**Kick-off: take-out robot for moulding presses**

Moulders with presses of 80 to 150 t still pay someone to lift parts out by hand. They need a traverse take-out robot that enters the open mould from above, takes the moulded part and its cold runner in one visit, and releases them separately beside the press. We plan 200 a year. Build cost should stay under 7,000 euros.

**The work**
- Part: 3 kg, taken upright from the moving half and laid flat. Runner: 0.5 kg, held by a 7 mm sprue.
- Gripping line at least 420 mm below the platen's top. Part drawn 180 mm off its core, runner 100 mm.
- Release to one side of the press, up to 1,000 mm from its centre; the setter chooses several places.
- Mould open no longer than 3 s for the visit; whole cycle 8 s.
- Moulds vary in thickness and depth, so both gripping points must be resettable with hand tools.

**The place**
- It stands on the fixed platen: six M16 threads, three by two, 103 mm apart across the press and 184 mm along it, centred on the press. The platen's mould face is 150 mm from the pattern's centre.
- Ceiling 1,900 mm above the platen's top. Nothing may reach more than 1,800 mm from the press centre on the release side.
- Raised arms must clear guards that stand 100 mm above the platen.
- Total mass up to 210 kg.
- 230 V single phase, 600 W; air at 0.5 MPa; EUROMAP 12 plug to the press.
- Moulding hall, up to 40 °C, with pellet dust.

**Safety**
- On a stop, arms stay where they are and keep their load. A raised arm stays up if the air fails.

**Our shop**
We cut, weld and machine metal. There is no money for dies or injection moulds, and our tumbler takes nothing over 300 mm long.

# The design

Axes: x across the press, y along it toward the mould, z up from the platen's top.

**1. A straight traverse, carried by the platen**

A swinging arm releases on one arc. To reach 1,000 mm sideways it would also stand 1,000 mm out over the mould. A straight beam keeps the two distances independent. A second leg on the floor would stand where the conveyor goes, so one pedestal carries everything.

The beam is 160 x 80 x 8 hollow section, 1,992 long. Moving mass with loads is estimated at 73 kg, centred about 1,170 mm from the pedestal at the far end. That gives 0.8 kN m; beam, control box and drive bring it to about 1.3 kN m at rest. If the two far bolts took it all, 223 mm from the base edge, each would carry 2.9 kN. An overrun into the end buffer, up to 54 J in 20 mm or 2.7 kN, acts about 0.7 m up and makes this about 2.5 times as much for an instant. Both are little for an M16 bolt of class 8.8, whose proof load is about 90 kN.

A tapered support of two 8 mm sides and folded 5 mm plates reaches x = -858. It cuts the beam's free length under the carriage from about 1,050 to 310 mm. Deflection goes with the cube of that.

**2. Two arms on one cross arm**

Part and runner lie at different depths, so each has its own upright arm, on its own slide along a 100 x 50 x 6 cross arm. The runner arm comes down with its nearest part at y = 183, 33 mm clear of the platen's mould face.

The slides, arms and cross arm overhang the traverse rails by about 240 N m. Size 20 rails 120 apart turn this into 2 kN on the two rear blocks, about 1 kN each before the carriage's weight, against a rating of 17.8 kN. Kicked out, the arms add about 50 N m, or 0.2 kN a block.

**3. One servo axis, six air axes**

Release places vary, so the traverse needs a servo. Kicks, lifts, wrist and gripper each run between two ends, and cylinders do that for much less money. The cost aim decides this.

Traverse: a 28-tooth, 8 mm pitch pulley moves 224 mm a turn. At 3,000 rpm through 10:1, that is 1.12 m/s. The 1.27 N m motor gives about 310 N after losses, so 310 / 73 = 4.2 m/s². The motor's peak pull is 940 N, or 33.5 N m at the pulley; the gearbox takes 40 N m. Its long nose is rated for 1,500 N at the pulley's middle, so at that pull the slack run may hold no more than 280 N. The drive is set to 400 N at most, for the sake of the end buffers.

The front belt run passes before the beam's face, where the carriage clamps it. The other returns inside the beam.

**4. Single-stage arms, because the ceiling allows them**

A telescopic arm would be shorter when raised but needs a second guide and a belt in each arm. A plain 50 x 20 aluminium bar, 1,220 mm long, tops out at 1,560 mm, and the hose loop above the runner arm stays below 1,690. A hollow profile with a thicker wall under the rail would save 1.2 kg an arm, but that is no usual stock section and would likely need a die, against the brief.

- Strokes: 700 main, 750 runner. Both gripping lines end 474 mm below the platen's top.
- Main lift: 25 bore pulls 206 N upward. About 12 kg with load weighs 118 N. That leaves 88 N to accelerate it, enough to reach 1.2 m/s in 98 mm. A 32 bore would leave 227 N, more than wrist and cups bear with heavy parts. The runner arm is lighter and gets the same bore.
- Air: 491 mm² x 1.2 m/s x 6 bar absolute is about 210 L/min. The main lift has 8 mm tube and 475 L/min throttles, so that back pressure takes little of its 88 N.
- Lower stop: 8.6 J of motion plus 363 N x 16 mm makes 14 J, on a 20 J damper with a fixed stop.
- Depth: a dog bolts to the profile in 50 mm steps; the damper's thread covers the distance between.

**5. Kicks that a fitter can move**

Cylinders of 25 bore drive strokes of 200 and 120 mm. Their brackets bolt to rows of threads 40 mm apart, so each working line shifts with a hex key.

If a part sticks, the full 206 N pull acts 1,082 mm below the lower guide block. That makes 223 N m, about 37 MPa at the dog's holes, and the arm bends about 6 mm; the hollow profile would come to 46 MPa and 8 mm. Even tripled at the holes' edges, the stress stays under the 170 MPa or so at which 6063-T6 yields, and the arm springs back; a still stiffer arm would load every lift.

**6. Wrist, cups and sprue jaws**

A 32 bore cylinder swings a lever through 90 degrees. At both ends its arm is 35 mm: 345 N x 0.035 = 12.1 N m. A 3 kg load centred 200 mm from the pivot needs 5.9 N m at rest. If the lift starts upward at its full pull, 412 mm² x 0.5 MPa = 206 N on 12 kg, the same load needs 3 kg x 17.2 m/s² x 0.2 m = 10.3 N m for a moment, and the cup frame about 0.7 more. The cylinder's push holds the wrist with 402 N x 0.035 m = 14 N m; a 32 bore on the lift would ask 18 N m. Deeper parts of that weight still need a gentler start.

Four 60 mm silicone cups hold 460 N in all. At a friction of 0.3 that is 138 N across their faces, against 29 N at rest and 52 N at the lift's full pull. That is a margin of 2.7 where vacuum grippers are given 2; a 32 bore on the lift would ask 86 N and leave 1.6. At the upper stop, 1.2 m/s in 16 mm throws a 3 kg part upward with 3 kg x (45 - 9.8) m/s² = 106 N. For parts over 1.9 kg the setter therefore throttles the lift to 1.0 m/s, which asks 64 N at 3 kg if the damper brakes evenly. The runner gripper presses with 100 N and opens 20 mm. At a friction of 0.2 on both sides of the sprue it holds 40 N, against 0.5 kg x 35 m/s² = 18 N at the upper stop; the force that frees a runner has to be measured.

**7. Stopping without dropping**

- Lifts, kicks and wrist use closed-centre valves with pilot checks. Cups and gripper have separate air and keep their hold.
- A spring-engaged pin catches each raised arm when air is lost.
- A safety relay cuts the valves at once and the drive 0.5 s later, after its quick stop.
- Hydraulic buffers of 60 J take the 46 J of a full-speed overrun. A drive that still pushed at 940 N would add 19 J and exceed them, so its peak is limited to 400 N: 46 + 8 = 54 J. The loaded carriage has to be weighed before release: above 82 kg its speed must come down.

**8. Lines and controls**

The control box hangs under the beam, so no floor cabinet is needed. Its fan has a filter against dust. One multicore cable and three air lines rise through the beam into a drag chain that bends at a radius of about 110 mm. They feed the valve box on the carriage, which keeps hoses to the cylinders short. A second chain serves the wrist. The runner gripper's hoses and switch lead loop over to the top of their arm and run down its outside in four clips. A hand-held pendant carries keypad, display and stop button.

**Making 200 a year**

- Pedestal, support, riser: S235, laser cut or sawn, folded where needed, MIG welded. The base is faced first; both rail seats are then milled in one set-up, so they are parallel.
- Saddles, deck, cylinder and stop brackets: aluminium, milled from block or plate.
- Arm profiles: stock 50 x 20 aluminium bar, sawn, drilled and tapped.
- Lugs, side plate, wrist cheeks: aluminium, laser cut and drilled.
- Idler, its axle, wrist pin and bushes: turned.
- Covers and boxes: sheet, laser cut and folded. Pieces too long for the tumbler are brushed by hand.
- Valve box dome: ABS sheet drawn over a simple male tool.
- Pendant shells: PA12, powder printed.
- Bought: motor, gearbox, belt, rails, cylinders, valves, dampers, chains, switchgear.

**Assembly and service**

1. Weld and machine the frame; fit rails against their shoulders, then blocks and end stops.
2. Fit idler, gearmotor and belt.
3. Fit belt clamp, deck and side plate; set the belt with the jack screw.
4. Dowel on riser and cross arm; add slides, cylinders and arms.
5. Add wrist, gripper and valve box.
6. Lay the chain; hang the control box; set the switches and the drive's 400 N limit; fit the covers.

A lid on the control box's right side gives a hand access to breaker and plugs.

**Check against the brief**

| Target | Verdict |
|---|---|
| 3 kg and 0.5 kg | Lift met by calculation, 206 N against 118; grip at the upper stop to be tested with the lift slowed, wrist at the lift's start with deep parts |
| Upright part laid flat | Met, 90 degrees |
| 420 mm down | Met, 474 |
| 180 and 100 mm off the core | Met, 200 and 120 |
| Release at 1,000 mm | Met, 1,150 before the limit switch |
| Several release places | Met, servo positions |
| Mould open 3 s | 2 x 0.7 + 2 x 0.5 + 0.15 = 2.55 s, about 2.65 s with heavy parts; to be tested, also with the lift slowed |
| Cycle 8 s | About 6.3 s with two 1.15 s traverses, 6.5 s with heavy parts; to be tested |
| Resetting by hand | Depth met, 50 mm steps with the damper's thread between; working lines move in 40 mm steps with only 20 mm of stroke to spare, so the cross arm needs threads every 20 mm |
| Platen threads | Met, 18 mm holes on the given pattern |
| Ceiling 1,900 | Met, under 1,690 |
| 1,800 on the release side | Met, 1,628 |
| Guards of 100 mm | Tool met with the wrist at either end of its swing, 121 or more; in mid-swing the cups dip to 91, so the wrist must turn only when clear of the guards, but the modelled cycle still turns it all along the traverse; a part deeper than 21 mm must pass them upright, reaching at most 126 mm below the gripping line; vacuum hose loop to be tested |
| 210 kg | 192 estimated; to be weighed |
| 230 V, 600 W | 400 W motor and 50 W supply leave 150 W for losses; to be tested |
| Air 0.5 MPa, EUROMAP 12 | Met, forces are worked out at 0.5 MPa; 32-pin plug |
| 40 °C, dust | To be tested |
| Hold on stop or air loss | Missed if a lift hose tears while its arm is unlatched; otherwise met by the circuit, to be tested |
| 7,000 euros | Not shown; air axes and a single servo serve it, but bought parts and shop hours must be costed before release |

Weak spots, accepted where no change is named:
- The check valves sit in the valve box, so a torn lift hose lets an unlatched arm sink. Each lift cylinder must carry its own at the lower port. A place for valve, throttle and a pilot line from the upper port has to be worked out: at the main arm, the hoses already turn in the 31 mm between elbow and conduit.
- Deck and riser, riser and cross arm, and each arm profile and its rod bracket are reamed as pairs. A spare has to be reamed to its partner.

Open points, not yet in the model that follows, which hold up its release:
- Check valves at the lift cylinders.
- Threads every 20 mm in the cross arm for the kick brackets.
- A cycle that turns the wrist only when clear of the guards.

design.py (build123d, millimetres) builds the pieces and their assembly, and ends with product, the parts list, where each made piece names the folder of its shop programs. Its other words: bodies: what moves as one, the first standing still; joins: how the copies of a body hold; joints: a tree, each at 0 in the pose drawn; stops: copies that meet at the end of a range; loops: pins that close a linkage; couples: gears, screws, belts and cables; cables: drawn only; order: each copy with the way it comes from, and how far; show: about six seconds of the product at work; stands: false if it is held, hung or bolted down; mounted: what a wall, door or bench holds; edge: stands at a table's edge; yearly: how many are made in a year; spec: the ratings, loads, sizes and flows of such a product; drives: what moves each axis; tools: tool points with their payload; unit: two parts of one bought reducer or screw; tolerances: datums, sizes and fits that matter, by piece. Part 1 of 5:

FILE: design.py
"""Traverse take-out robot for an injection moulding press: servo traverse, air-driven main arm with wrist, air-driven runner arm."""

import functools
import math

from build123d import *


X, Y, Z, ZERO = Vector(1, 0, 0), Vector(0, 1, 0), Vector(0, 0, 1), Vector(0, 0, 0)
CUT = Mode.SUBTRACT
PITCH = {3: 0.5, 4: 0.7, 5: 0.8, 6: 1, 8: 1.25, 10: 1.5}  # ISO 261, coarse
CLEARANCE = {2.9: 3.4, 3: 3.4, 4: 4.5, 5: 5.5, 6: 6.6, 8: 9, 10: 11}  # ISO 273, medium
COUNTERBORE = {2.9: 6.5, 4: 8, 5: 9.5, 6: 11, 8: 14, 10: 18}
CAP_HEAD = {3: (5.5, 2.5), 4: (7, 3), 5: (8.5, 4), 6: (10, 5), 8: (13, 6), 10: (16, 8)}  # ISO 4762: head, key
BUTTON_HEAD = {3: (5.7, 2), 4: (7.6, 2.5), 5: (9.5, 3)}  # ISO 7380: head, key
HEX_HEAD = {5: (8, 3.5)}  # ISO 4017: flats, height
LOCK_NUT = {5: (8, 4.7, 6.2, 7.5, 6.4), 6: (10, 5.2, 7, 9.4, 8)}  # flats, heights of hexagon and nut, diameters of collar and crown
G18, G14, G38 = (9.73, 0.907), (13.16, 1.337), (16.66, 1.337)  # ISO 228 pipe threads: diameter, pitch
THIN, SHEET, BOARD_T = 1.5, 2, 1.6

# Pedestal
BASE_L, BASE_W, BASE_T = 240, 220, 15
BASE_HOLE, BASE_HOLES = 18, (103, 184)  # for M16 into the platen
BASE_DRAINS = [Vector(x, y) for x in (-18, 18) for y in (-18, 18)]  # drain the column, and hold the foot on the mill
COLUMN_L, COLUMN_W, COLUMN_H, COLUMN_WALL, COLUMN_R = 220, 140, 75, 8, 16
GUSSET_X, GUSSET_T = 78, 12
SHELF_L, SHELF_W, SHELF_T = 246, 200, 12
SHELF_Z = BASE_T + COLUMN_H
SUPPORT_Z = SHELF_Z + SHELF_T
SUPPORT_H, SUPPORT_W, SUPPORT_T = 269, 150, 8
SUPPORT_TIP, SUPPORT_TIP_H, SUPPORT_ROOT, SUPPORT_NECK = -858, 42, 121, 66
WEB_T, WEB_R, WEB_INSET = 5, 6, 9  # plates between the support's sides
WEB_W = SUPPORT_W - 2 * SUPPORT_T
CABLE_WAY, CABLE_WAY_D, LEAD_WAY, BEAM_EXIT, LEAD_WAY_D = (-545, 12), 46, (-1596, -46), (-1300, 30), 24
BELLY_TIP, BELLY_ROOT = Vector(SUPPORT_TIP + WEB_INSET, CABLE_WAY[1], SUPPORT_H - SUPPORT_TIP_H + 8), Vector(WEB_INSET - SUPPORT_ROOT, CABLE_WAY[1], SUPPORT_NECK + 8)
BELLY_RUN = (BELLY_ROOT - BELLY_TIP).normalized()
BELLY_WAY, BELLY_WAY_D = BELLY_TIP + BELLY_RUN * 313, 68

# Beam and traverse guides
BEAM_X0, BEAM_X1, BEAM_W, BEAM_H, BEAM_WALL, BEAM_R = -1580, 412, 160, 80, 8, 12
BEAM_AT = Vector(0, 0, SUPPORT_Z + SUPPORT_H)
BEAM_TOP, BEAM_FACE = BEAM_AT.Z + BEAM_H, -BEAM_W / 2
SEAT_W, SEAT_DEPTH, KICK_SEAT_DEPTH = 26, 2, 1
SEAT_SHIFT = (SEAT_W - 20) / 2  # one wall of each seat is the datum that its rail is pushed against
FIXTURE_D, FIXTURE_HOLES = 5.5, [(-1566, 20), (-900, 6), (398, 20)]  # hold the beam on the mill's risers, clear of the support
SPARE_D, SPARE_HOLES = 4, [(291 - 148 * k, 389) for k in range(6)] + [(-1053, 403), (-1238, 403), (-1442, 390), (-1442, 382)]  # other places for the strips: x, z
RAIL_Y, RAIL_Z, RAIL_END, RAIL_PITCH = 60, BEAM_TOP - SEAT_DEPTH, 280, 60
FRONT_RAIL_L, REAR_RAIL_L, KICK_RAIL_L, LIFT_RAIL_L = 1680, 1680, 860, 980
GUIDE = {20: dict(rail_h=17.5, waist=14.6, hole=6, head=9.5, sink=8.5, h=30, gap=4.6, w=44, long=77.5, steel=50.5, holes=(36, 32), d=5, deep=6),
         15: dict(rail_h=15, waist=11, hole=4.5, head=7.5, sink=5.3, h=28, gap=4.3, w=34, long=61.4, steel=39.4, holes=(26, 26), d=4, deep=5)}  # ISO 12090 profile rails
RAIL_TOP, NIPPLE_DROP = RAIL_Z + GUIDE[20]["rail_h"], 6
TRAVERSE = (-940, 448)  # to 2 short of the buffers' stroke; the slow, limit and home flags switch at -880, -908 and 411
STOP_H, STOP_T, STOP_TOE, STOP_HOLES = 48, 20, 12, (38, 84)
RIGHT_STOP_AT, LEFT_STOP_AT = Vector(277, RAIL_Y, BEAM_TOP), Vector(-1375, RAIL_Y, BEAM_TOP)
COVER_L, COVER_H, COVER_BULGE, COVER_STANDOFF, COVER_HOLES, COVER_HOLE_Z = 116, 81, 44, 25, (12, 102), 399
COVER_FRONT = BEAM_FACE - COVER_STANDOFF - THIN
RIGHT_COVER_AT, LEFT_COVER_AT = Vector(BEAM_X1 + 4, 0, BEAM_TOP), Vector(BEAM_X0 - 4, 0, BEAM_TOP)
STRIP_OUT, STRIP_LIP, STRIP_FLANGE, STRIP_HOLE_Z = 15, 11, 14, 9
DROP_STRIP_L, DROP_STRIP_AT = 628, Vector(-973, BEAM_FACE, 380)
OUTSIDE_STRIP_AT = Vector(DROP_STRIP_AT.X, -BEAM_FACE, 424)  # its switch tells the press that the arms are beside it
MOULD_STRIP_L, MOULD_STRIP_AT = 186, Vector(10, BEAM_FACE, 388)
FLAG_L, HOME_FLAG_AT = 56, Vector(120, BEAM_FACE, 366)
SLOW_FLAG_AT, LIMIT_FLAG_AT = Vector(-1195, BEAM_FACE, BEAM_AT.Z), Vector(-1254, BEAM_FACE, BEAM_AT.Z)
NAME_PLATE_AT = Vector(-1395, BEAM_FACE, 391)

# Traverse drive: HTD 8M belt
BELT_PITCH, BELT_W, BELT_Z, PULLEY_TEETH, GEAR_RATIO = 8, 25, 424, 28, 10
BELT_BACK, BELT_LAND, BELT_TOOTH, BELT_TOOTH_W = 1.5, 0.7, 3.2, 4.8
PULLEY_R = PULLEY_TEETH * BELT_PITCH / 2 / math.pi
DECK_FRONT, DECK_REAR = -93, 85
PULLEY_Y = DECK_FRONT + BELT_BACK + PULLEY_R
MOTOR_X, BELT_CENTRES = -1500, 232 * BELT_PITCH
IDLER_X = MOTOR_X + BELT_CENTRES
PULLEY_FACE, PULLEY_FLANGE, NOTCH_D, NOTCH_DEPTH = 27, 1.5, 88, 46
MOTOR_PLATE_T, MOTOR_PLATE_SLOT, PILOT_D = 10, 8, 40
MOTOR_PLATE_AT = Vector(MOTOR_X, PULLEY_Y, BEAM_TOP)
GEARBOX_AT = MOTOR_PLATE_AT + Z * MOTOR_PLATE_T
FLANGE, GEARBOX_H, ADAPTER_H, MOTOR_H, SHAFT_D = 60, 45, 34, 90, 14
NOSE_L, OUTPUT_D, OUTPUT_L, LOCK_D, LOCK_L = 20, 16, 32, 32, 17  # the output bearing's nose, its shaft, and the pulley's locking bush
MOTOR_AT = GEARBOX_AT + Z * (GEARBOX_H + ADAPTER_H)
JACK_AT, JACK_L, JACK_H, JACK_Z = Vector(-1432, PULLEY_Y, BEAM_TOP), 24, 21, 7
AXLE_SPOT_D, AXLE_FLOOR = 26, BEAM_WALL - 1  # the axle stands on a spot face
AXLE_AT = Vector(IDLER_X, PULLEY_Y, BEAM_AT.Z + AXLE_FLOOR)
BEARING_D, BEARING_BORE, BEARING_W = 32, 15, 9  # 6002
IDLER_SEAT_D = BEARING_D - 0.02  # N7
AXLE_SEAT = BELT_Z - BEARING_W - AXLE_AT.Z

# Carriage, riser and cross arm
DECK_L, DECK_T, BLOCK_SPAN, SIDE_PLATE_T = 200, 21, 140, 6
DECK_AT = Vector(-303, 0, RAIL_Z + GUIDE[20]["h"])
LIP_Y, LIP_W, LIP_H = GUIDE[20]["w"] / 2 - RAIL_Y, 8, 4  # the datum of the front blocks
BUFFER_THREAD, BUFFER_L, BUFFER_STROKE, BUFFER_OUT = (16, 1.5), 66, 20, 30  # each takes the 46 J of a run at full speed
BUFFERS = [(Vector(side * DECK_L / 2, RAIL_Y, DECK_T / 2), X * side) for side in (1, -1)]
SIDE_PLATE_AT = Vector(DECK_AT.X, DECK_FRONT, BELT_Z)
SIDE_FACE = SIDE_PLATE_AT - Y * SIDE_PLATE_T
CLAMP_X, CLAMP_SIZE, CLAMP_HOLES, CLAMP_PLATE_T = 76, 42, (24, 31), 3
SWITCHES = [(-46, 1), (-64, -1), (-82, 1)]  # height under the belt's middle, side
SWITCH_BRACKET_T, SWITCH_GAP = 5, 2.5  # half the switches' range
OUTSIDE_BRACKET_T, OUTSIDE_SWITCH_AT = 3, Vector(DECK_AT.X, SWITCH_BRACKET_T - SIDE_FACE.Y, OUTSIDE_STRIP_AT.Z - STRIP_LIP / 2)
RISER_AT = DECK_AT + Z * DECK_T
RISER_T, RISER_FOOT_T, RISER_H, RISER_FRONT, RISER_REAR, RISER_END, RISER_END_T = 8, 10, 185, -70, 80, 105, 10
RISER_CLEAR, RISER_DOWELS = 1, [Vector(x, 0, 0) for x in (-57, 67)]  # only the riser's milled faces bear
RIB_X, RIB_T, RIB_H, RISER_WAY = -77, 12, 22, Vector(67, RISER_FRONT, 26)
GUARD_AT = RISER_AT + Vector(RIB_X, 30, RISER_FOOT_T + RIB_H)
GUARD_T, GUARD_REACH, GUARD_POST_D, GUARD_POST_L, GUARD_TIP_D, GUARD_TIP_L = 8, 47, 16, 205, 8, 8
PAD_T, ARM_W, ARM_H, ARM_WALL, TUBE_R, ARM_Y0, ARM_Y1 = 12, 50, 100, 6, 9, -88, 1062
PAD_AT = RISER_AT + Vector(RISER_END + RISER_END_T, 0, 55)
ARM_AT = PAD_AT + X * (PAD_T + ARM_W / 2)
ARM_SIDE = ARM_AT.X + ARM_W / 2
PAD_HOLES_Y, DOWEL_D = (-80, 90), 8
PAD_DOWELS = [PAD_AT + Vector(-RISER_END_T, y, 0) for y in PAD_HOLES_Y]
KICK_RAIL_AT = ARM_AT + Vector(0, 570, ARM_H / 2 - KICK_SEAT_DEPTH)
CAP_W, CAP_H, CAP_DEPTH, CAP_R, CAP_HOLE_Y = 62, 112, 49, 8, 34
CAP_AT, FAR_CAP_AT = Vector(ARM_SIDE, ARM_Y0 - 6, ARM_AT.Z), Vector(ARM_SIDE, ARM_Y1 + 6, ARM_AT.Z)
TRAY_AT, TRAY_L = ARM_AT - Z * (ARM_H / 2), 420

# Kick slides and upright arms; a slide's origin lies on its arm's axis, on top of the kick blocks
SLIDE_Z = KICK_RAIL_AT.Z + GUIDE[20]["h"]
MAIN_AT, RUNNER_AT = Vector(-242, 540, SLIDE_Z), Vector(-313, 250, SLIDE_Z)  # places along the cross arm
SLIDES = (MAIN_AT, RUNNER_AT)
KICK, LIFT, KICK_Z = (200, 120), (700, 750), (-104, -54)  # strokes and cylinder heights: main, runner
SADDLE_T, SADDLE_FRONT, SADDLE_REAR, SADDLE_LEFT, KICK_BLOCKS = 25, -78, 68, -12, (-45, 35)
PROFILE_W, PROFILE_D, PROFILE_L, PROFILE_Z, PROFILE_HOLES = 20, 50, 1220, -294, (20, 50, 160)
RAIL_WALL = 7  # what the bar keeps under the heads of the gripper's screws, and the dowels' depth in it
GUIDE_X, GUIDE_T, GUIDE_W, LIFT_BLOCKS = PROFILE_W / 2 + GUIDE[15]["h"], 15, 44, (-26, 130)
STAY_AT, STAY_T, STAY_W, STAY_H = Vector(GUIDE_X + GUIDE_T, 0, SADDLE_T), 16, 58, 72  # braces the guide plate against the kick
LIFT_CYLINDER, CATCH, UP_DAMPER, DOWN_DAMPER, POST = (39, -54), (4, -54), (30, 48), (0, 48), (84, 35)
POST_D, POST_L = 16, 400
LIFT_HOSE_D, LIFT_HOSE_R = 8, 26  # the main lift's 8 x 6 tube, and its bends
ROD_TIP, JOINT_L, JOINT_GRIP, DAMPER_L, DAMPER_TIP = 50, 49, 15, 90, 10
ROD_REACH = ROD_TIP + JOINT_L - JOINT_GRIP
ROD_THREAD, DAMPER_THREAD, LATCH_THREAD = (10, 1.25), (14, 1.5), (10, 1)
CYLINDER = {32: dict(tube=33.6, cap=38, cap_l=22, nose=(24, 2), nose_l=22, nut=(30, 8), rod=12, dead=81, thread=ROD_THREAD, free=28, tip=ROD_TIP),
            25: dict(tube=26.5, cap=30, cap_l=17, nose=(22, 1.5), nose_l=22, nut=(27, 7), rod=10, dead=64, thread=ROD_THREAD, free=28, tip=ROD_TIP),
            16: dict(tube=17.3, cap=20, cap_l=12, nose=(16, 1.5), nose_l=17, nut=(22, 6), rod=6, dead=50, thread=(6, 1), free=22, tip=38)}
NOSE_PLAY, NUT_WELL_D, NUT_WELL = 0.5, 42, 12  # a cylinder turns in its hole until its nut is tight
BRACKET_Z, BRACKET_T, PROFILE_PITCH = SADDLE_T - ROD_REACH, 30, 30
BRACKET_DOWELS = [Vector(PROFILE_W / 2 - RAIL_WALL, side * PROFILE_PITCH / 2, BRACKET_Z - 22) for side in (-1, 1)]
LIFT_RAIL_Z = BRACKET_Z + 2 + LIFT_RAIL_L / 2
DOWN_TIP, DOG_H, DOG_T, DOG_STEP, LATCH_STROKE = 88, 66, 15, 50, 5  # the damper's thread sets the depth between the dog's steps
LUG_T, MOUNT_T, MOUNT_H, MOUNT_FOOT, MOUNT_PITCH, MOUNT_DAMPER, MOUNT_CYLINDER = 12, 14, 40, 10, 40, 28, 60
MOUNT_RISE = 12.5  # the brackets' screws stand above the dampers, where a key reaches them
MOUNT_Y = SADDLE_REAR - ROD_REACH + MOUNT_T / 2
MOUNTS = [Vector(ARM_SIDE, at.Y + MOUNT_Y, at.Z + z) for at, z in zip(SLIDES, KICK_Z)]
STOP_MOUNTS = [at + Y * (stroke + 4 * MOUNT_PITCH) for at, stroke in zip(MOUNTS, KICK)]
HOSE_GUIDE_KNEE, HOSE_GUIDE_H, HOSE_GUIDE_R = 470, 765, 8
HOSE_GUIDE_T, CONDUIT_D, P_CLIP = 5, 28, Vector(29, LIFT_CYLINDER[1], SADDLE_T)  # the conduit's bore is 23
GUIDE_RIB_T, GUIDE_RIB_FOOT, GUIDE_RIB_KNEE = 4, Vector(32, 0, 35), Vector(-132, 0, HOSE_GUIDE_KNEE)
GUIDE_RIB_RUN = (GUIDE_RIB_KNEE - GUIDE_RIB_FOOT).normalized()
BUNDLE_D, P_CLIP_T, P_CLIP_FOOT, ARM_CLIP_HEIGHTS, RIB_CLIP_RUNS = 14, 1, 8, (480, 310, 140, -30), (110, 220)

# Drag chain of the main arm, about the main slide's origin
MAST_PITCH, MAST_LINKS, MAST_W, MAST_H, MAST_END_L, MAST_END_HOLE, MAST_END_PITCH = 30, 20, 36, 22, 34, 24, 13
MAST_FIXED, MAST_MOVING = Vector(-119, 47, 415), Vector(-40, 47, 620)
MAST_TAB_T, MAST_BRACKET_T, MAST_BRACKET_H = 5, 3, 24

# Wrist, cup frame and runner gripper
WRIST_AT, GRIPPER_AT = MAIN_AT + Z * PROFILE_Z, RUNNER_AT + Vector(PROFILE_W / 2, 0, PROFILE_Z)
PIVOT, EYE, WRIST_STROKE, WRIST_TRAVEL, WRIST_OUT = Vector(0, -20, -114), Vector(0, -55, 186), 75, 70, 72  # the dampers end the swing before the piston does
CRANK = Vector(0, -WRIST_TRAVEL / 2, -WRIST_TRAVEL / 2)
PIVOT_AT, EYE_AT = WRIST_AT + PIVOT, WRIST_AT + EYE
CHEEK_T, LEVER_T, LEVER_L, PIN_D, PIN_L, BUSH_D, EYE_D, EYE_R, CRANK_D = 6, 10, 45, 12, 36, 16, 8, 12, 10
STRIKER_D, STRIKER_L, STRIKER_R, WRIST_STOP_T, WRIST_STOP_IN, WRIST_STOP_OUT = 10, 40, 30, 16, 20, 36
STRIKER_SEAT_D = 9.98  # an undersize reamer's: the m6 pin is a press fit in it
WRIST_STOP_AT, WRIST_DAMPER_THREAD, WRIST_DAMPER_L, WRIST_DAMPER_TIP = PIVOT_AT + X * (PROFILE_W / 2 + CHEEK_T), (10, 1), 44, 6
TOOL_SIZE, TOOL_T, TOOL_HOLES, FRAME_T, CUPS = 60, 10, 40, 6, (136, 110)
TOOL_AT = PIVOT_AT + Y * (LEVER_L + TOOL_T)
CUP_D, CUP_STEM, CUP_H, CUP_THREAD, TEE_THREAD, UPRIGHT_PITCH, VACUUM_AT = 60, 22, 16, 8, 5, 18, TOOL_AT + Y * FRAME_T
GRIPPER_T, GRIP_LEG, GRIP_STROKE, SPRUE_D, PAD_START, PAD_L, PAD_D, PAD_THREAD_L = 25, 10, 20, 7, 27, 20, 16, 13.5
JAW_X, GRIP_Z = PAD_START + PAD_L + GRIP_STROKE, PIVOT.Z + LIFT[1] - LIFT[0]  # with both arms down, the open jaws and the cup frame lie on one line

# Valve box
VALVE_W, VALVE_H, VALVE_D, VALVE_WAIST = 286, 300, 80, 99
VALVE_AT = Vector(-189, RISER_FRONT - VALVE_D, 653)
VALVE_WALL = VALVE_AT + Y * (VALVE_D - SHEET)
DOME_W, DOME_H, DOME_DEPTH, DOME_DRAFT, DOME_WALL = 250, 196, 42, 4, 2.1
DOME_AT = VALVE_AT + Z * VALVE_WAIST
CLIP_X, CLIP_REACH = 78, 10
SLOPE = Vector(0, -1, 1).normalized()
LID_GLAND = Vector(-122, 50, VALVE_H + SHEET)
MANIFOLD_AT, EJECTOR_AT, JUNCTION_AT = VALVE_WALL + Vector(-48, 0, 205), VALVE_WALL + Vector(-67, 0, 125), VALVE_WALL + Vector(84, 0, 195)
VALVES, VALVE_PITCH = 8, 17  # gripper, two lifts, two kicks, wrist, latches, and the soft-start and dump valve
LEDGE_W, LEDGE_L, LEDGE_AT = 40, 110, VALVE_WALL + Vector(84, 90, 92)  # folded out of the back; it holds both conduits' ends
THROTTLE_AT, REGULATOR_AT = VALVE_AT + Vector(-70, SHEET, 51), VALVE_AT + Vector(99, SHEET, 49)

# Drag chain
CHAIN_PITCH, CHAIN_LINKS, CHAIN_W, CHAIN_H, CHAIN_BEND = 37.5, 31, 56, 26, 9  # the deck passes 2 above the lower run, the rear blocks 4 beside it
CHAIN_FIXED = Vector(-637, 6, BEAM_TOP + CHAIN_H / 2)
CHAIN_MOVING = Vector(-341, CHAIN_FIXED.Y, RISER_AT.Z + RISER_H + RISER_T + CHAIN_H / 2)

# Control box
BOX_L, BOX_W, BOX_H = 304, 284, 116
BOX_AT = Vector(-1057, 0, 163)
BOX_FLOOR, BOX_FRONT, BOX_LEFT, BOX_RIGHT = BOX_AT + Z * THIN, BOX_AT - Y * (BOX_W / 2), BOX_AT - X * (BOX_L / 2), BOX_AT + X * (BOX_L / 2)
STRAP_W, STRAP_T, STRAP_R, STRAP_DROP, STRAP_HOLES = 45, 6, 10, 50, 24
STRAP_AT = Vector(BOX_AT.X + 120, 0, BEAM_AT.Z)
FAN_AT, RESISTOR_AT = BOX_FRONT + Vector(55, 0, 48), BOX_FRONT + Vector(-50, THIN, 63)
DRIVE_AT, SUPPLY_AT = BOX_FLOOR + Vector(-68, -42, 0), BOX_FLOOR + Vector(64, -66, 0)
HAT_RAIL_AT, HAT_RAIL_W, HAT_RAIL_H = BOX_FLOOR + Vector(58, 21, 0), 35, 7.5  # EN 60715
CONTACTOR_AT, SAFETY_AT, BREAKER_AT = [HAT_RAIL_AT + X * x for x in (-21, 14, 36)]
FILTER_AT, SERVICE_AT, SERVICE_W, SERVICE_H = BOX_LEFT + Vector(THIN, -98, 85), BOX_RIGHT + Z * 82, 250, 58
CONTROLLER_AT, RELAY_AT = BOX_FLOOR + Vector(-68, 84, 0), BOX_FLOOR + Vector(64, 102, 0)
ISOLATOR_AT, BOX_SOCKETS = BOX_LEFT + Vector(0, 85, 80), [BOX_RIGHT + Vector(0, y, 28) for y in (-25, 45)]  # sockets: press, carriage
BOX_GLANDS = [(BOX_RIGHT + Vector(0, -106, 34), X)] + [(BOX_LEFT + Vector(0, y, 92), -X) for y in (-30, 3, 36)]  # mains, encoder, motor, pendant
GLAND_HOLE, STANDOFF_D, STANDOFF_L, CLINCH_D = 16.2, 4.2, 8, 5.4
BOARDS = {"controller": (150, 96), "relay": (96, 64), "junction": (80, 120), "pendant": (210, 70)}
BOARD_MARGIN, BOARD_HOLE, SOCKET_PITCH = 5, 3.2, 2.5
FLOOR_PLUGS = [Vector(-690, -350, 26), Vector(-810, -370, 26)]  # press, mains
LEAD_PLUGS, LEAD_PLUG_L = [Vector(-1605, LEAD_WAY[1], 529), Vector(-1592, LEAD_WAY[1], 508)], 16  # encoder, motor
HEADERS = {"controller": {"supply": (68, -28), "fan": (68, -15), "contactor": (68, 0), "relays": (68, 22), "carriage": (44, 41), "drive": (52, -42), "safety": (9.25, -42), "pendant": (-50, -42)},
           "relay": {"controller": (-42, -12), "press": (22, -27), "contacts": (6, 25)},
           "junction": {"carriage": (0, -52), "valves": (0, 53), **{k: (-30 + 60 * (k % 2), -36 + 11 * (k // 2)) for k in range(16)}},
           "pendant": {"cable": (-32, 29), "keypad": (18, 0), "display": (99, 0), "stop": (85, 29)}}  # the middles of the boards' sockets

# Filter-regulator on the pedestal
AIR_AT, AIR_BRACKET_W, AIR_BRACKET_T, AIR_NECK = Vector(63, -122, 237), 54, 3, 36
AIR_PORT = AIR_AT - Z * 15
CROSS_AT, SUPPLY_HOSE_AT, SUPPLY_HOSE_D = AIR_PORT - X * 68, AIR_PORT + Vector(43, 0, -40), 17

PENDANT_L, PENDANT_W, PENDANT_LOBE, PENDANT_SPLIT, PENDANT_H, PENDANT_WALL, PENDANT_EDGE = 250, 90, 22, 22, 36, 2.5, 2
PENDANT_MID = Vector(PENDANT_LOBE - PENDANT_L / 2, 10 + PENDANT_W / 2, 0)
KEYPAD_AT, DISPLAY_AT, GROMMET_AT = PENDANT_MID + Vector(-42, 0, PENDANT_H), PENDANT_MID + Vector(66, 0, PENDANT_H), Vector(-135, 10, 11)
BOARD_POSTS = [PENDANT_MID + Vector(8, -10, 0), PENDANT_MID + Vector(-25, -18, 0)]  # behind the sockets
PENDANT_TOE = Vector(-1310, -66, RAIL_TOP)
PENDANT_TILT = math.degrees(math.atan2(BEAM_TOP + STOP_H - RAIL_TOP, RAIL_Y - STOP_T / 2 - PENDANT_TOE.Y))
PENDANT = Pos(PENDANT_TOE) * Rot(PENDANT_TILT, 0, 0) * Pos(0, PENDANT_LOBE - PENDANT_EDGE, 0) * Rot(0, 0, -9)


# ---------------------------------------------------------------- places and screw patterns

def place(at, z=Z, x=None):
    """The place at a point, with the piece's z (and x) turned that way."""
    return Location(Plane(at, x_dir=x if x is not None else (Y if abs(Vector(z).X) > 0.9 else X), z_dir=z))


def spot(frame, point):
    return (frame * Pos(Vector(point))).position


def row(count, pitch):
    return [(k - (count - 1) / 2) * pitch for k in range(count)]


def grid(at, u, v=None):
    """Two points u apart, or four points u by v apart, about a middle."""
    return [at + u * a + (v * b if v is not None else ZERO) for a in (-0.5, 0.5) for b in ((-0.5, 0.5) if v is not None else (0,))]


def rail_holes(length):
    return row(int((length - 14) // RAIL_PITCH) + 1, RAIL_PITCH)


def clip_screw(d):
    """Where the screw's head bears on a P-clip for this diameter."""
    return Vector(0, d / 2 + P_CLIP_FOOT, P_CLIP_T)


def board_holes(board, at=ZERO, u=X, v=Y):
    return grid(at, u * (BOARDS[board][0] - 2 * BOARD_MARGIN), v * (BOARDS[board][1] - 2 * BOARD_MARGIN))


class Screws:
    """A pattern of like screws: where their heads bear, and the way the heads face. It stands once in each of the frames."""
    places = {}

    def __init__(self, kind, d, length, way, points, frames=(Location(),)):
        self.d, self.length, self.way, self.points = d, length, way, [Vector(p) for p in points]
        piece = f"{kind} screw {'' if kind == 'Tapping' else 'M'}{d}x{length}"
        known = Screws.places.setdefault((kind, d, length), [])
        self.copies = []
        for frame in frames:
            self.copies.append([f"{piece}-{len(known) + k + 1}" for k in range(len(points))])
            known += [frame * place(p, way) for p in self.points]


BOTH, MAIN, OVER_RAIL = [Pos(at) for at in SLIDES], [Pos(MAIN_AT)], [Pos(ARM_AT.X, at.Y, at.Z) for at in SLIDES]
FRONT_RAIL_AT, REAR_RAIL_AT = Vector(RAIL_END - FRONT_RAIL_L / 2, -RAIL_Y, RAIL_Z), Vector(RAIL_END - REAR_RAIL_L / 2, RAIL_Y, RAIL_Z)
RAIL_SEATS, KICK_SEAT = [(FRONT_RAIL_AT - Y * SEAT_SHIFT, FRONT_RAIL_L), (REAR_RAIL_AT + Y * SEAT_SHIFT, REAR_RAIL_L)], Vector(SEAT_SHIFT, KICK_RAIL_AT.Y)
TRAVERSE_BLOCKS = grid(Vector(DECK_AT.X, 0, RAIL_Z), X * BLOCK_SPAN, Y * 2 * RAIL_Y)
SEAT_20, SEAT_15 = [GUIDE[size]["rail_h"] - GUIDE[size]["sink"] for size in (20, 15)]
ALONG_20, ACROSS_20 = GUIDE[20]["holes"]
ARM_CLIPS = [place((-PROFILE_W / 2, 0, z), -X, Z) for z in ARM_CLIP_HEIGHTS]
RIB_SIDE = GUIDE_RIB_RUN.cross(Y)
RIB_CLIPS = [place(GUIDE_RIB_FOOT + GUIDE_RIB_RUN * run + RIB_SIDE * GUIDE_RIB_T + Y * (SADDLE_REAR + HOSE_GUIDE_T + 12), RIB_SIDE, GUIDE_RIB_RUN) for run in RIB_CLIP_RUNS]

RAIL_SCREWS = Screws("Cap", 5, 16, Z, [at + Vector(x, 0, SEAT_20) for at, length in ((FRONT_RAIL_AT, FRONT_RAIL_L), (REAR_RAIL_AT, REAR_RAIL_L)) for x in rail_holes(length)])
STOP_SCREWS = Screws("Cap", 6, 50, Z, [at + Vector(side * STOP_HOLES[0], 0, STOP_H - 6.5) for at, side in ((RIGHT_STOP_AT, 1), (LEFT_STOP_AT, -1))])
TOE_SCREWS = Screws("Cap", 6, 20, Z, [at + Vector(side * STOP_HOLES[1], 0, STOP_TOE) for at, side in ((RIGHT_STOP_AT, 1), (LEFT_STOP_AT, -1))])
COVER_XS = [at.X - side * x for at, side in ((RIGHT_COVER_AT, 1), (LEFT_COVER_AT, -1)) for x in COVER_HOLES]
COVER_SCREWS = Screws("Button", 4, 8, -Y, [(x, COVER_FRONT, COVER_HOLE_Z) for x in COVER_XS])
COVER_REAR_SCREWS = Screws("Button", 4, 8, Y, [(x, THIN - BEAM_FACE, COVER_HOLE_Z) for x in COVER_XS])
DROP_STRIP_SCREWS = Screws("Button", 4, 8, -Y, [DROP_STRIP_AT + Vector(x, -THIN, STRIP_HOLE_Z) for x in row(5, 154)])
OUTSIDE_STRIP_SCREWS = Screws("Button", 4, 8, Y, [p - DROP_STRIP_AT + OUTSIDE_STRIP_AT + Y * 2 * THIN for p in DROP_STRIP_SCREWS.points])
MOULD_STRIP_SCREWS = Screws("Button", 4, 8, -Y, grid(MOULD_STRIP_AT + Vector(0, -THIN, STRIP_HOLE_Z), X * 174))
HOME_FLAG_SCREWS = Screws("Button", 4, 8, -Y, grid(HOME_FLAG_AT + Vector(0, -THIN, 17), X * 44))
FLAG_SCREWS = Screws("Button", 4, 8, -Z, [p for at in (SLOW_FLAG_AT, LIMIT_FLAG_AT) for p in grid(at + Vector(0, 18, -THIN), X * 40)])
NAME_PLATE_SCREWS = Screws("Button", 3, 6, -Y, grid(NAME_PLATE_AT - Y, X * 68, Z * 18))
MOTOR_PLATE_SCREWS = Screws("Cap", 6, 16, Z, grid(GEARBOX_AT + Y * 60, X * 68, Y * 26))
GEARBOX_SCREWS = Screws("Cap", 5, 16, -Z, [MOTOR_PLATE_AT + (X * 26).rotate(Axis.Z, 45 + 90 * k) for k in range(4)])
MOTOR_SCREWS = Screws("Cap", 4, 16, Z, [MOTOR_AT + Z * 7 + (X * 35).rotate(Axis.Z, 45 + 90 * k) for k in range(4)])
HUB_SCREW = Screws("Cap", 4, 12, Y, [MOTOR_AT + Vector(11, 5, -14)])
JACK_BLOCK_SCREWS = Screws("Cap", 5, 20, Z, grid(JACK_AT + Z * (JACK_H - 7), Y * 18))
JACK_SCREW = Screws("Hex", 5, 40, X, [MOTOR_PLATE_AT + Vector(50 + 40, 0, JACK_Z)])
AXLE_SCREW = Screws("Cap", 10, 25, -Z, [AXLE_AT - Z * AXLE_FLOOR])
DECK_SCREWS = Screws("Cap", 5, 20, Z, [p for at in grid(DECK_AT + Z * 14.5, X * BLOCK_SPAN, Y * 2 * RAIL_Y) for p in grid(at, X * ALONG_20, Y * ACROSS_20)])
SIDE_PLATE_SCREWS = Screws("Cap", 5, 16, -Y, [SIDE_FACE + Vector(x, 0 if x else -P_CLIP_T, z) for x, z in ((-80, 63), (-42, 70), (0, 63), (42, 70), (80, 63))])
CLAMP_SCREWS = Screws("Cap", 4, 20, -Y, [p for at in grid(SIDE_FACE - Y * CLAMP_PLATE_T, X * 2 * CLAMP_X) for p in grid(at, X * CLAMP_HOLES[0], Z * CLAMP_HOLES[1])])
SWITCH_BRACKET_SCREWS = Screws("Button", 3, 10, -Y, grid(SIDE_FACE + Vector(0, -SWITCH_BRACKET_T, -3), X * 86, Z * 16))
SWITCH_SCREWS = Screws("Button", 3, 10, -Y, [SIDE_FACE + Vector(0, -SWITCH_BRACKET_T - 6, z) for z, _ in SWITCHES])
OUTSIDE_BRACKET_SCREWS = Screws("Button", 4, 12, Y, grid(DECK_AT + Vector(8.5, DECK_REAR + OUTSIDE_BRACKET_T, 14), X * 16))
OUTSIDE_SWITCH_SCREW = Screws("Button", 3, 10, Y, [OUTSIDE_SWITCH_AT + Y * 6])
RISER_SCREWS = Screws("Cap", 8, 25, Z, grid(RISER_AT + Vector(5, 0, RISER_FOOT_T), X * 124, Y * 44))
GUARD_SCREWS = Screws("Cap", 6, 20, Z, grid(GUARD_AT + Vector(0, -2, GUARD_T), Y * 50))
ARM_SCREWS = Screws("Cap", 8, 20, -X, [p for y in PAD_HOLES_Y for p in grid(PAD_AT + Vector(-RISER_END_T, y, 0), Z * 76)])
KICK_RAIL_SCREWS = Screws("Cap", 5, 16, Z, [KICK_RAIL_AT + Vector(0, y, SEAT_20) for y in rail_holes(KICK_RAIL_L)])
CAP_SCREWS = Screws("Button", 4, 8, X, [p for at, side in ((CAP_AT, 1), (FAR_CAP_AT, -1)) for p in grid(at + Vector(THIN, side * CAP_HOLE_Y, 0), Z * 70)])
TRAY_SCREWS = Screws("Button", 4, 8, -Z, [TRAY_AT + Vector(0, TRAY_L / 2 + y, -SHEET) for y in row(4, 124)])
MOUNT_SCREWS = Screws("Cap", 6, 16, X, [p for at in MOUNTS + STOP_MOUNTS for p in grid(at + Vector(MOUNT_FOOT, 0, MOUNT_RISE), Y * MOUNT_PITCH)])
SADDLE_SCREWS = Screws("Cap", 5, 20, Z, [p for y in KICK_BLOCKS for p in grid(Vector(0, y, 14.5), Y * ALONG_20, X * ACROSS_20)], OVER_RAIL)
LUG_SCREWS = Screws("Cap", 6, 25, Y, [(x, SADDLE_REAR + LUG_T, SADDLE_T / 2) for x in (-28, 0, 28)], OVER_RAIL)
P_CLIP_SCREW = Screws("Cap", 5, 10, Z, [P_CLIP + clip_screw(CONDUIT_D)], OVER_RAIL)
GUIDE_SCREWS = Screws("Cap", 8, 20, -X, grid(Vector(GUIDE_X + 8.5, 0, SADDLE_T / 2), Y * 18), BOTH)
STAY_SCREWS = Screws("Cap", 8, 20, -X, [p + Z * STAY_H for p in GUIDE_SCREWS.points], BOTH)
STAY_FOOT_SCREWS = Screws("Cap", 8, 40, -Z, grid(X * (STAY_AT.X + STAY_T / 2), Y * 42), BOTH)
LIFT_BLOCK_SCREWS = Screws("Cap", 4, 12, X, [p for z in LIFT_BLOCKS for p in grid(Vector(GUIDE_X + 7.5, 0, z), Y * GUIDE[15]["holes"][1], Z * GUIDE[15]["holes"][0])], BOTH)
LIFT_RAIL_SCREWS = Screws("Cap", 4, 16, X, [(PROFILE_W / 2 + SEAT_15, 0, LIFT_RAIL_Z + z) for z in rail_holes(LIFT_RAIL_L)], BOTH)
BRACKET_SCREWS = Screws("Cap", 6, 35, -X, grid(Vector(-PROFILE_W / 2, 0, BRACKET_Z - 10), Y * PROFILE_PITCH), BOTH)
DOGS = [at + Z * (DOWN_TIP + stroke) for at, stroke in zip(SLIDES, LIFT)]
DOG_SCREWS = Screws("Cap", 6, 35, -X, grid(Vector(-PROFILE_W / 2 - DOG_T, 0, DOG_H / 2), Y * PROFILE_PITCH, Z * DOG_STEP), [Pos(at) for at in DOGS])
POST_SCREW = Screws("Cap", 10, 25, -Z, [(*POST, 12)], MAIN)
HOSE_GUIDE_SCREWS = Screws("Cap", 8, 20, Y, [(x, SADDLE_REAR + HOSE_GUIDE_T, SADDLE_T / 2) for x in (14, 43)], MAIN)
ARM_CLIP_SCREWS = Screws("Cap", 5, 20, -X, [spot(at, clip_screw(BUNDLE_D)) for at in ARM_CLIPS], BOTH)
RIB_CLIP_SCREWS = Screws("Cap", 5, 10, RIB_SIDE, [spot(at, clip_screw(BUNDLE_D)) for at in RIB_CLIPS], MAIN)
MAST_SCREWS = [Screws("Button", 4, 12, -X, grid(at + Vector(MAST_H / 2 - 3, 0, -MAST_END_HOLE), Y * MAST_END_PITCH), MAIN) for at in (MAST_FIXED, MAST_MOVING)]
MAST_BRACKET_SCREWS = Screws("Cap", 6, 25, -X, grid(Vector(-PROFILE_W / 2 - MAST_BRACKET_T, 0, MAST_MOVING.Z - MAST_END_HOLE), Y * PROFILE_PITCH), MAIN)
CHEEK_SCREWS = Screws("Cap", 6, 40, -X, [WRIST_AT + Vector(-PROFILE_W / 2 - CHEEK_T, 0, z) for z in PROFILE_HOLES])
WRIST_STOP_SCREWS = Screws("Cap", 6, 20, -X, grid(WRIST_STOP_AT + Vector(-CHEEK_T, 5, 70), Z * 50))
LEVER_SCREWS = Screws("Cap", 5, 16, Y, grid(TOOL_AT - Y * 5.5, Z * 24))
TOOL_SCREWS = Screws("Cap", 6, 16, Y, grid(TOOL_AT + Y * FRAME_T, X * TOOL_HOLES, Z * TOOL_HOLES))
UPRIGHT_SCREWS = Screws("Button", 5, 12, -Y, grid(TOOL_AT, X * CUPS[0], Z * UPRIGHT_PITCH))
GRIPPER_SCREWS = Screws("Cap", 6, 20, -X, [GRIPPER_AT + Vector(-RAIL_WALL, 0, z) for z in PROFILE_HOLES[:2]])
VALVE_BOX_SCREWS = Screws("Cap", 6, 10, -Y, [p for z in (14, 94, 276) for p in grid(VALVE_WALL + Vector(-46, 0, z), X * 44)])
VALVE_SIDE_SCREWS = [Screws("Button", 4, 8, X * side, grid(VALVE_AT + Vector(side * VALVE_W / 2, VALVE_D - 14, 196), Z * 160)) for side in (-1, 1)]
VALVE_LID_SCREWS = Screws("Button", 4, 8, Z, [VALVE_AT + Vector(x, y, VALVE_H + SHEET) for y, xs in ((20, row(3, 128)), (68, row(2, 256))) for x in xs])
DOME_SCREWS = Screws("Button", 4, 8, SLOPE, grid(DOME_AT + Z * DOME_H + X.cross(SLOPE) * (CLIP_REACH + 6), X * 2 * CLIP_X))
MANIFOLD_SCREWS = Screws("Cap", 4, 30, -Y, grid(MANIFOLD_AT - Y * 22, X * 146, Z * 36))
EJECTOR_SCREWS = Screws("Cap", 4, 30, -Y, grid(EJECTOR_AT - Y * 22, X * 50))
THROTTLE_SCREWS = Screws("Button", 4, 8, -Y, grid(THROTTLE_AT - Y * SHEET, X * 54))
REGULATOR_SCREWS = Screws("Button", 4, 8, -Y, grid(REGULATOR_AT + Vector(-32, -SHEET, 18), Z * 23))
LEDGE_SCREW = Screws("Button", 5, 12, Z, [LEDGE_AT + Z * P_CLIP_T])
JUNCTION_SCREWS = Screws("Button", 3, 6, -Y, board_holes("junction", JUNCTION_AT - Y * (STANDOFF_L - SHEET + BOARD_T), X, Z))
CHAIN_SCREWS = [Screws("Cap", 5, 10, Z, grid(at + Vector(32, 0, 3 - CHAIN_H / 2), Y * 30)) for at in (CHAIN_FIXED, CHAIN_MOVING)]
STRAP_SCREWS = Screws("Cap", 6, 16, -Z, grid(STRAP_AT - Z * STRAP_T, X * STRAP_HOLES, Y * 90))
HANGER_SCREWS = [Screws("Cap", 6, 16, Y * side, grid(Vector(STRAP_AT.X, side * (BOX_W / 2 + STRAP_T), BOX_AT.Z + 94), X * STRAP_HOLES)) for side in (-1, 1)]
CHASSIS_SCREWS = [Screws("Button", 4, 8, Y * side, [BOX_AT + Vector(x, side * BOX_W / 2, 9) for x in (-103, 9, 121)]) for side in (-1, 1)]
FAN_SCREWS = Screws("Button", 4, 12, -Y, grid(FAN_AT - Y * 3, X * 50, Z * 50))
RESISTOR_SCREWS = Screws("Button", 4, 8, -Y, grid(RESISTOR_AT - Y * THIN, X * 115))
DRIVE_SCREWS = Screws("Button", 4, 8, -Z, grid(DRIVE_AT - Z * THIN, X * 130, Y * 110))
SUPPLY_SCREWS = Screws("Button", 3, 6, -Z, grid(SUPPLY_AT - Z * THIN, X * 74, Y * 62))
HAT_RAIL_SCREWS = Screws("Button", 4, 8, -Z, grid(HAT_RAIL_AT - Z * THIN, X * 70))
FILTER_SCREWS = Screws("Button", 4, 8, -X, grid(FILTER_AT - X * THIN, Y * 60))
TAG_T, TOOTHED_T = 0.8, 0.5
HOOD_EARTH, BEAM_EARTH = BOX_AT + Vector(60, BOX_W / 2, 60), Vector(BOX_AT.X + 60, 45, BEAM_AT.Z)  # the tags' seats are left bare
CHASSIS_STUDS = [place(BOX_FLOOR + Vector(x, y, 0), Z, way) for x, y, way in ((128, -126, X), (128, 96, X), (128, -76, X), (-70, -118, -Y), (-100, -118, Y))]  # mains, hood, supply, drive, filter
EARTH_STUDS = CHASSIS_STUDS + [place(HOOD_EARTH - Y * THIN, -Y), place(BEAM_EARTH, -Z, -X)]
EARTH_SCREWS = Screws("Button", 4, 8, -Z, [at.position - Z * THIN for at in CHASSIS_STUDS])
HOOD_EARTH_SCREW = Screws("Button", 4, 8, Y, [HOOD_EARTH + Y * TAG_T])
BEAM_EARTH_SCREW = Screws("Button", 4, 8, -Z, [BEAM_EARTH - Z * (TAG_T + TOOTHED_T)])
BOX_BOARDS = board_holes("controller", CONTROLLER_AT) + board_holes("relay", RELAY_AT)
BOARD_SCREWS = Screws("Button", 3, 6, Z, [p + Z * (STANDOFF_L - THIN + BOARD_T) for p in BOX_BOARDS])
SOCKET_SCREWS = Screws("Button", 3, 8, X, [p for at in BOX_SOCKETS for p in grid(at + X * 2.5, Y * 32, Z * 32)])
SERVICE_SCREWS = Screws("Button", 4, 8, X, grid(SERVICE_AT + X * THIN, Y * (SERVICE_W - 16), Z * (SERVICE_H - 16)))
AIR_BRACKET_SCREWS = Screws("Button", 4, 8, -Y, grid(Vector(AIR_AT.X, BEAM_FACE - AIR_BRACKET_T, 382), X * 42))
PENDANT_SCREWS = Screws("Tapping", 2.9, 13, -Z, board_holes("pendant", PENDANT_MID + Z * 17), [PENDANT])
CLINCH_NUTS = [place(p - screws.way * grip, -screws.way) for patterns, grip in ((CHASSIS_SCREWS, 2 * THIN), ((*VALVE_SIDE_SCREWS, VALVE_LID_SCREWS), 2 * SHEET),
               ((MANIFOLD_SCREWS, EJECTOR_SCREWS), 22 + SHEET), ((DOME_SCREWS,), DOME_WALL + SHEET), ((SERVICE_SCREWS,), 2 * THIN)) for screws in patterns for p in screws.points]


# ---------------------------------------------------------------- features

def outline(points):
    """A sketch through corners (u, v), or (u, v, radius) where they are rounded."""
    corners = [Vector(p[0], p[1]) for p in points]
    ends = []
    for k, (corner, point) in enumerate(zip(corners, points)):
        back, on = (corners[k - 1] - corner).normalized(), (corners[(k + 1) % len(corners)] - corner).normalized()
        radius, half = point[2] if len(point) > 2 else 0, math.radians(back.get_angle(on)) / 2
        middle = corner + (back + on).normalized() * (radius / math.sin(half) - radius) if radius else None
        ends.append((corner + back * (radius / math.tan(half)), middle, corner + on * (radius / math.tan(half))))
    with BuildSketch() as sketch:
        with BuildLine():
            for (start, middle, end), following in zip(ends, ends[1:] + ends[:1]):
                if middle is not None:
                    ThreePointArc(start, middle, end)
                if (following[0] - end).length > 1e-6:
                    Line(end, following[0])
        make_face()
    return sketch.sketch


def rectangle(u0, u1, v0, v1, radius=0):
    return [(u0, v0, radius), (u1, v0, radius), (u1, v1, radius), (u0, v1, radius)]


def centred(u, v, radius=0):
    return rectangle(-u / 2, u / 2, -v / 2, v / 2, radius)


def hexagon(flats):
    return [(flats / math.sqrt(3) * math.cos(k * math.pi / 3), flats / math.sqrt(3) * math.sin(k * math.pi / 3)) for k in range(6)]


def octagon(size, corner):
    a, b = size / 2, size / 2 - corner
    return [(a, -b), (a, b), (b, a), (-b, a), (-a, b), (-a, -b), (-b, -a), (b, -a)]


def prism(axis, start, end, points, mode=Mode.ADD):
    """Extrudes an outline along an axis. Its corners are (y, z) along X, (x, z) along Y and (x, y) along Z."""
    plane = Plane.YZ if axis == X else Plane.XZ if axis == Y else Plane.XY
    extrude(Pos(axis * start) * (plane * outline(points)), amount=abs(end - start), dir=axis * math.copysign(1, end - start), mode=mode)


def turned(points, mode=Mode.ADD):
    """Revolves an outline of (radius, z) about Z."""
    revolve(Plane.XZ * outline(points), Axis.Z, mode=mode)


def block(x0, x1, y0, y1, z0, z1, mode=Mode.ADD):
    with Locations(((x0 + x1) / 2, (y0 + y1) / 2, (z0 + z1) / 2)):
        Box(abs(x1 - x0), abs(y1 - y0), abs(z1 - z0), mode=mode)


def boss(points, way, d, length, mode=Mode.ADD):
    """Round bosses that start at the points and run that way."""
    with Locations(*[place(p, way) for p in points]):
        Cylinder(d / 2, length, align=(Align.CENTER, Align.CENTER, Align.MIN), mode=mode)


def drill(points, way, d, depth):
    boss(points, way, d, depth, CUT)


def clear(screws, origin=ZERO, sunk=False):
    """Clearance holes for a pattern of screws, in the piece that has this origin."""
    drill([p - origin for p in screws.points], -screws.way, CLEARANCE[screws.d], screws.length)
    if sunk:
        drill([p - origin for p in screws.points], screws.way, COUNTERBORE[screws.d], 20)


def tap(screws, origin=ZERO, past=4):
    """Tapped through holes for a pattern of screws."""
    drill([p - origin for p in screws.points], -screws.way, screws.d, screws.length + past)

def clinch(screws, origin):
    """Holes for self-clinching nuts."""
    drill([p - origin for p in screws.points], -screws.way, CLINCH_D, screws.length)


def blind_thread(points, way, size, depth):
    d, pitch = size if isinstance(size, tuple) else (size, PITCH[size])
    drill(points, way, d, depth)
    drill(points, way, round(d - pitch + 0.01, 1), depth + 3 * pitch)


def tap_blind(screws, origin=ZERO):
    blind_thread([p - origin for p in screws.points], -screws.way, screws.d, screws.length + 2)


def fold(points, t, radius):
    """The section of a folded sheet that lies to the left of a line of corners; a third number is that bend's own inner radius."""
    corners = [Vector(p[0], p[1]) for p in points]
    ways = [(b - a).normalized() for a, b in zip(corners, corners[1:])]
    near, far = [], []
    for corner, point, before, after in zip(corners, points, ways[:1] + ways, ways + ways[-1:]):
        inner, turn = point[2] if len(point) > 2 else radius, before.cross(after).Z
        other = corner + Z.cross(before + after) * (t / (1 + before.dot(after)))
        near.append((corner.X, corner.Y, 0 if abs(turn) < 1e-9 else inner + t * (turn > 0)))
        far.append((other.X, other.Y, 0 if abs(turn) < 1e-9 else inner + t * (turn < 0)))
    return near + far[::-1]


# ---------------------------------------------------------------- pedestal and beam

def make_base_plate():
    with BuildPart() as plate:
        prism(Z, 0, BASE_T, centred(BASE_L, BASE_W, 8))
        with GridLocations(*BASE_HOLES, 3, 2):
            Hole(BASE_HOLE / 2)
        drill(BASE_DRAINS, Z, FIXTURE_D, BASE_T)
    return plate.part


def make_column():
    with BuildPart() as column:
        with BuildSketch():
            RectangleRounded(COLUMN_L, COLUMN_W, COLUMN_R)
            RectangleRounded(COLUMN_L - 2 * COLUMN_WALL, COLUMN_W - 2 * COLUMN_WALL, COLUMN_R - COLUMN_WALL, mode=CUT)
        extrude(amount=COLUMN_H)
    return column.part


def make_gusset():
    with BuildPart() as gusset:
        prism(X, -GUSSET_T / 2, GUSSET_T / 2, [(0, 0), (34, 0), (34, 8), (24, COLUMN_H), (0, COLUMN_H)])
    return gusset.part


def make_shelf_plate():
    with BuildPart() as plate:
        prism(Z, 0, SHELF_T, centred(SHELF_L, SHELF_W, 4))
        Hole(30)  # vents the column
    return plate.part


def make_support_side():
    with BuildPart() as side:
        prism(Y, 0, SUPPORT_T, [(SUPPORT_TIP, SUPPORT_H), (SUPPORT_TIP, SUPPORT_H - SUPPORT_TIP_H, 30), (-SUPPORT_ROOT, SUPPORT_NECK, 25), (-SUPPORT_ROOT, 0),
                                (SUPPORT_ROOT, 0), (SUPPORT_ROOT, 80, 40), (85, 198, 40), (85, SUPPORT_H)])
    return side.part


def make_support_belly():
    with BuildPart() as belly:
        tip, root = BELLY_TIP, BELLY_ROOT
        prism(Y, -WEB_W / 2, WEB_W / 2, fold([(tip.X, SUPPORT_H), (tip.X, tip.Z), (root.X, root.Z), (root.X, 0)], WEB_T, WEB_R))
        drill([BELLY_WAY], BELLY_RUN.cross(Y), BELLY_WAY_D, WEB_T)  # way for the air lines and cables
    return belly.part


def make_support_back():
    with BuildPart() as back:
        prism(Y, -WEB_W / 2, WEB_W / 2, fold([(SUPPORT_ROOT - WEB_INSET, 0), (SUPPORT_ROOT - WEB_INSET, 79), (85 - WEB_INSET, 197), (85 - WEB_INSET, SUPPORT_H)], WEB_T, WEB_R))
    return back.part


def make_beam():
    with BuildPart() as beam:
        prism(X, BEAM_X0, BEAM_X1, rectangle(BEAM_FACE, -BEAM_FACE, 0, BEAM_H, BEAM_R))
        prism(X, BEAM_X0, BEAM_X1, rectangle(BEAM_FACE + BEAM_WALL, -BEAM_FACE - BEAM_WALL, BEAM_WALL, BEAM_H - BEAM_WALL, BEAM_R - BEAM_WALL), CUT)
        with BuildSketch(Plane.XY.offset(BEAM_H)):  # rail seats
            for at, length in RAIL_SEATS:
                with Locations((at.X, at.Y)):
                    SlotCenterToCenter(length, SEAT_W)
        extrude(amount=-SEAT_DEPTH, mode=CUT)
        drill([(x, PULLEY_Y, BEAM_H) for x in (MOTOR_X, IDLER_X)], -Z, NOTCH_D, NOTCH_DEPTH)  # room for the pulleys
        drill([(*CABLE_WAY, BEAM_H)], -Z, CABLE_WAY_D, BEAM_H)
        drill(FIXTURE_HOLES, Z, FIXTURE_D, BEAM_H)
        drill([BEAM_EXIT], Z, LEAD_WAY_D, BEAM_WALL)  # for the motor cables
        for screws in (RAIL_SCREWS, STOP_SCREWS, TOE_SCREWS, COVER_REAR_SCREWS, DROP_STRIP_SCREWS, OUTSIDE_STRIP_SCREWS, MOULD_STRIP_SCREWS, HOME_FLAG_SCREWS, FLAG_SCREWS, NAME_PLATE_SCREWS,
                       MOTOR_PLATE_SCREWS, JACK_BLOCK_SCREWS, CHAIN_SCREWS[0], STRAP_SCREWS, AIR_BRACKET_SCREWS, BEAM_EARTH_SCREW):
            tap(screws, BEAM_AT)
        tap(COVER_SCREWS, BEAM_AT, past=COVER_STANDOFF + 4)
        clear(AXLE_SCREW, BEAM_AT)
        drill([AXLE_AT - BEAM_AT], Z, AXLE_SPOT_D, BEAM_R)
        drill([Vector(x, BEAM_FACE, z) - BEAM_AT for x, z in SPARE_HOLES], Y, SPARE_D, BEAM_R)
    return beam.part


def make_end_stop():
    with BuildPart() as stop:
        prism(Y, -STOP_T / 2, STOP_T / 2, [(0, 31), (28, 31, 6), (28, 0), (92, 0), (92, STOP_TOE), (75, STOP_TOE, 6), (47, STOP_H, 6), (0, STOP_H)])
        clear(STOP_SCREWS, RIGHT_STOP_AT, sunk=True)
        clear(TOE_SCREWS, RIGHT_STOP_AT)
    return stop.part


def cover_line(side):
    """The outer face of an end cover, seen from above; side is 1 at the idler and -1 at the motor."""
    return [(side * x, *rest) for x, *rest in [(-COVER_L, COVER_FRONT + 10), (-COVER_L, COVER_FRONT, THIN), (0, COVER_FRONT, THIN), (COVER_BULGE, -35, 120),
                                               (COVER_BULGE, THIN - BEAM_FACE, THIN), (-COVER_L, THIN - BEAM_FACE)]]


def make_idler_cover_skirt():
    with BuildPart() as skirt:
        prism(Z, -COVER_H, 0, fold(cover_line(1), THIN, THIN))
        clear(COVER_SCREWS, RIGHT_COVER_AT)
        clear(COVER_REAR_SCREWS, RIGHT_COVER_AT)
    return skirt.part


def make_motor_cover_skirt():
    with BuildPart() as skirt:
        mirror(make_idler_cover_skirt(), Plane.YZ)
    return skirt.part


def cover_top(side):
    return [(x, y, rest[0] + THIN if rest else 0) for x, y, *rest in cover_line(side)[1:]]


def make_idler_cover_top():
    with BuildPart() as top:
        prism(Z, 0, THIN, cover_top(1))
        prism(Z, 0, THIN, rectangle(-14, 10, -66, -56, 2), CUT)
        prism(Z, 0, THIN, rectangle(-COVER_L - 10, -45, RAIL_Y - 12, RAIL_Y + 12, 2), CUT)  # round the end stop
    return top.part


def make_motor_cover_top():
    with BuildPart() as top:
        prism(Z, 0, THIN, cover_top(-1))
        prism(Z, 0, THIN, rectangle(28, COVER_L + 10, PULLEY_Y - 42, PULLEY_Y + 87, 4), CUT)  # round the motor plate
        drill([(LEAD_WAY[0] - LEFT_COVER_AT.X, LEAD_WAY[1])], Z, LEAD_WAY_D, THIN)
    return top.part


def zone_strip(length, flange, screws, origin):
    with BuildPart() as strip:
        prism(X, -length / 2, length / 2, fold([(THIN - STRIP_OUT, -STRIP_LIP), (THIN - STRIP_OUT, 0), (0, 0), (0, flange)], THIN, THIN))
        clear(screws, origin)
    return strip.part


def make_drop_zone_strip():
    return zone_strip(DROP_STRIP_L, STRIP_FLANGE, DROP_STRIP_SCREWS, DROP_STRIP_AT)


def make_mould_zone_strip():
    return zone_strip(MOULD_STRIP_L, STRIP_FLANGE, MOULD_STRIP_SCREWS, MOULD_STRIP_AT)


def make_home_flag():
    return zone_strip(FLAG_L, 21.5, HOME_FLAG_SCREWS, HOME_FLAG_AT)


def flag(line, origin):
    """A flag under the beam. Only its lip stands out as far as the strips, so only one switch sees it."""
    with BuildPart() as angle:
        prism(X, -FLAG_L / 2, FLAG_L / 2, fold([(26, 0), *line], THIN, THIN))
        clear(FLAG_SCREWS, origin)
    return angle.part


def make_slow_flag():
    return flag([(0, 0), (0, -25), (-STRIP_OUT, -25), (-STRIP_OUT, -38)], SLOW_FLAG_AT)


def make_limit_flag():
    return flag([(4, 0), (-STRIP_OUT, -5), (-STRIP_OUT, -18)], LIMIT_FLAG_AT)


def make_name_plate():
    with BuildPart() as plate:
        prism(Y, -1, 0, centred(78, 28, 2))
        clear(NAME_PLATE_SCREWS, NAME_PLATE_AT)
    return plate.part


def make_air_bracket():
    with BuildPart() as bracket:
        wall = BEAM_FACE - AIR_AT.Y
        prism(X, -AIR_BRACKET_W / 2, AIR_BRACKET_W / 2, fold([(-26, 0), (wall, 0), (wall, MOULD_STRIP_AT.Z - 0.5 - AIR_AT.Z)], AIR_BRACKET_T, AIR_BRACKET_T))
        drill([ZERO], Z, AIR_NECK + 0.5, AIR_BRACKET_T)
        clear(AIR_BRACKET_SCREWS, AIR_AT)
    return bracket.part
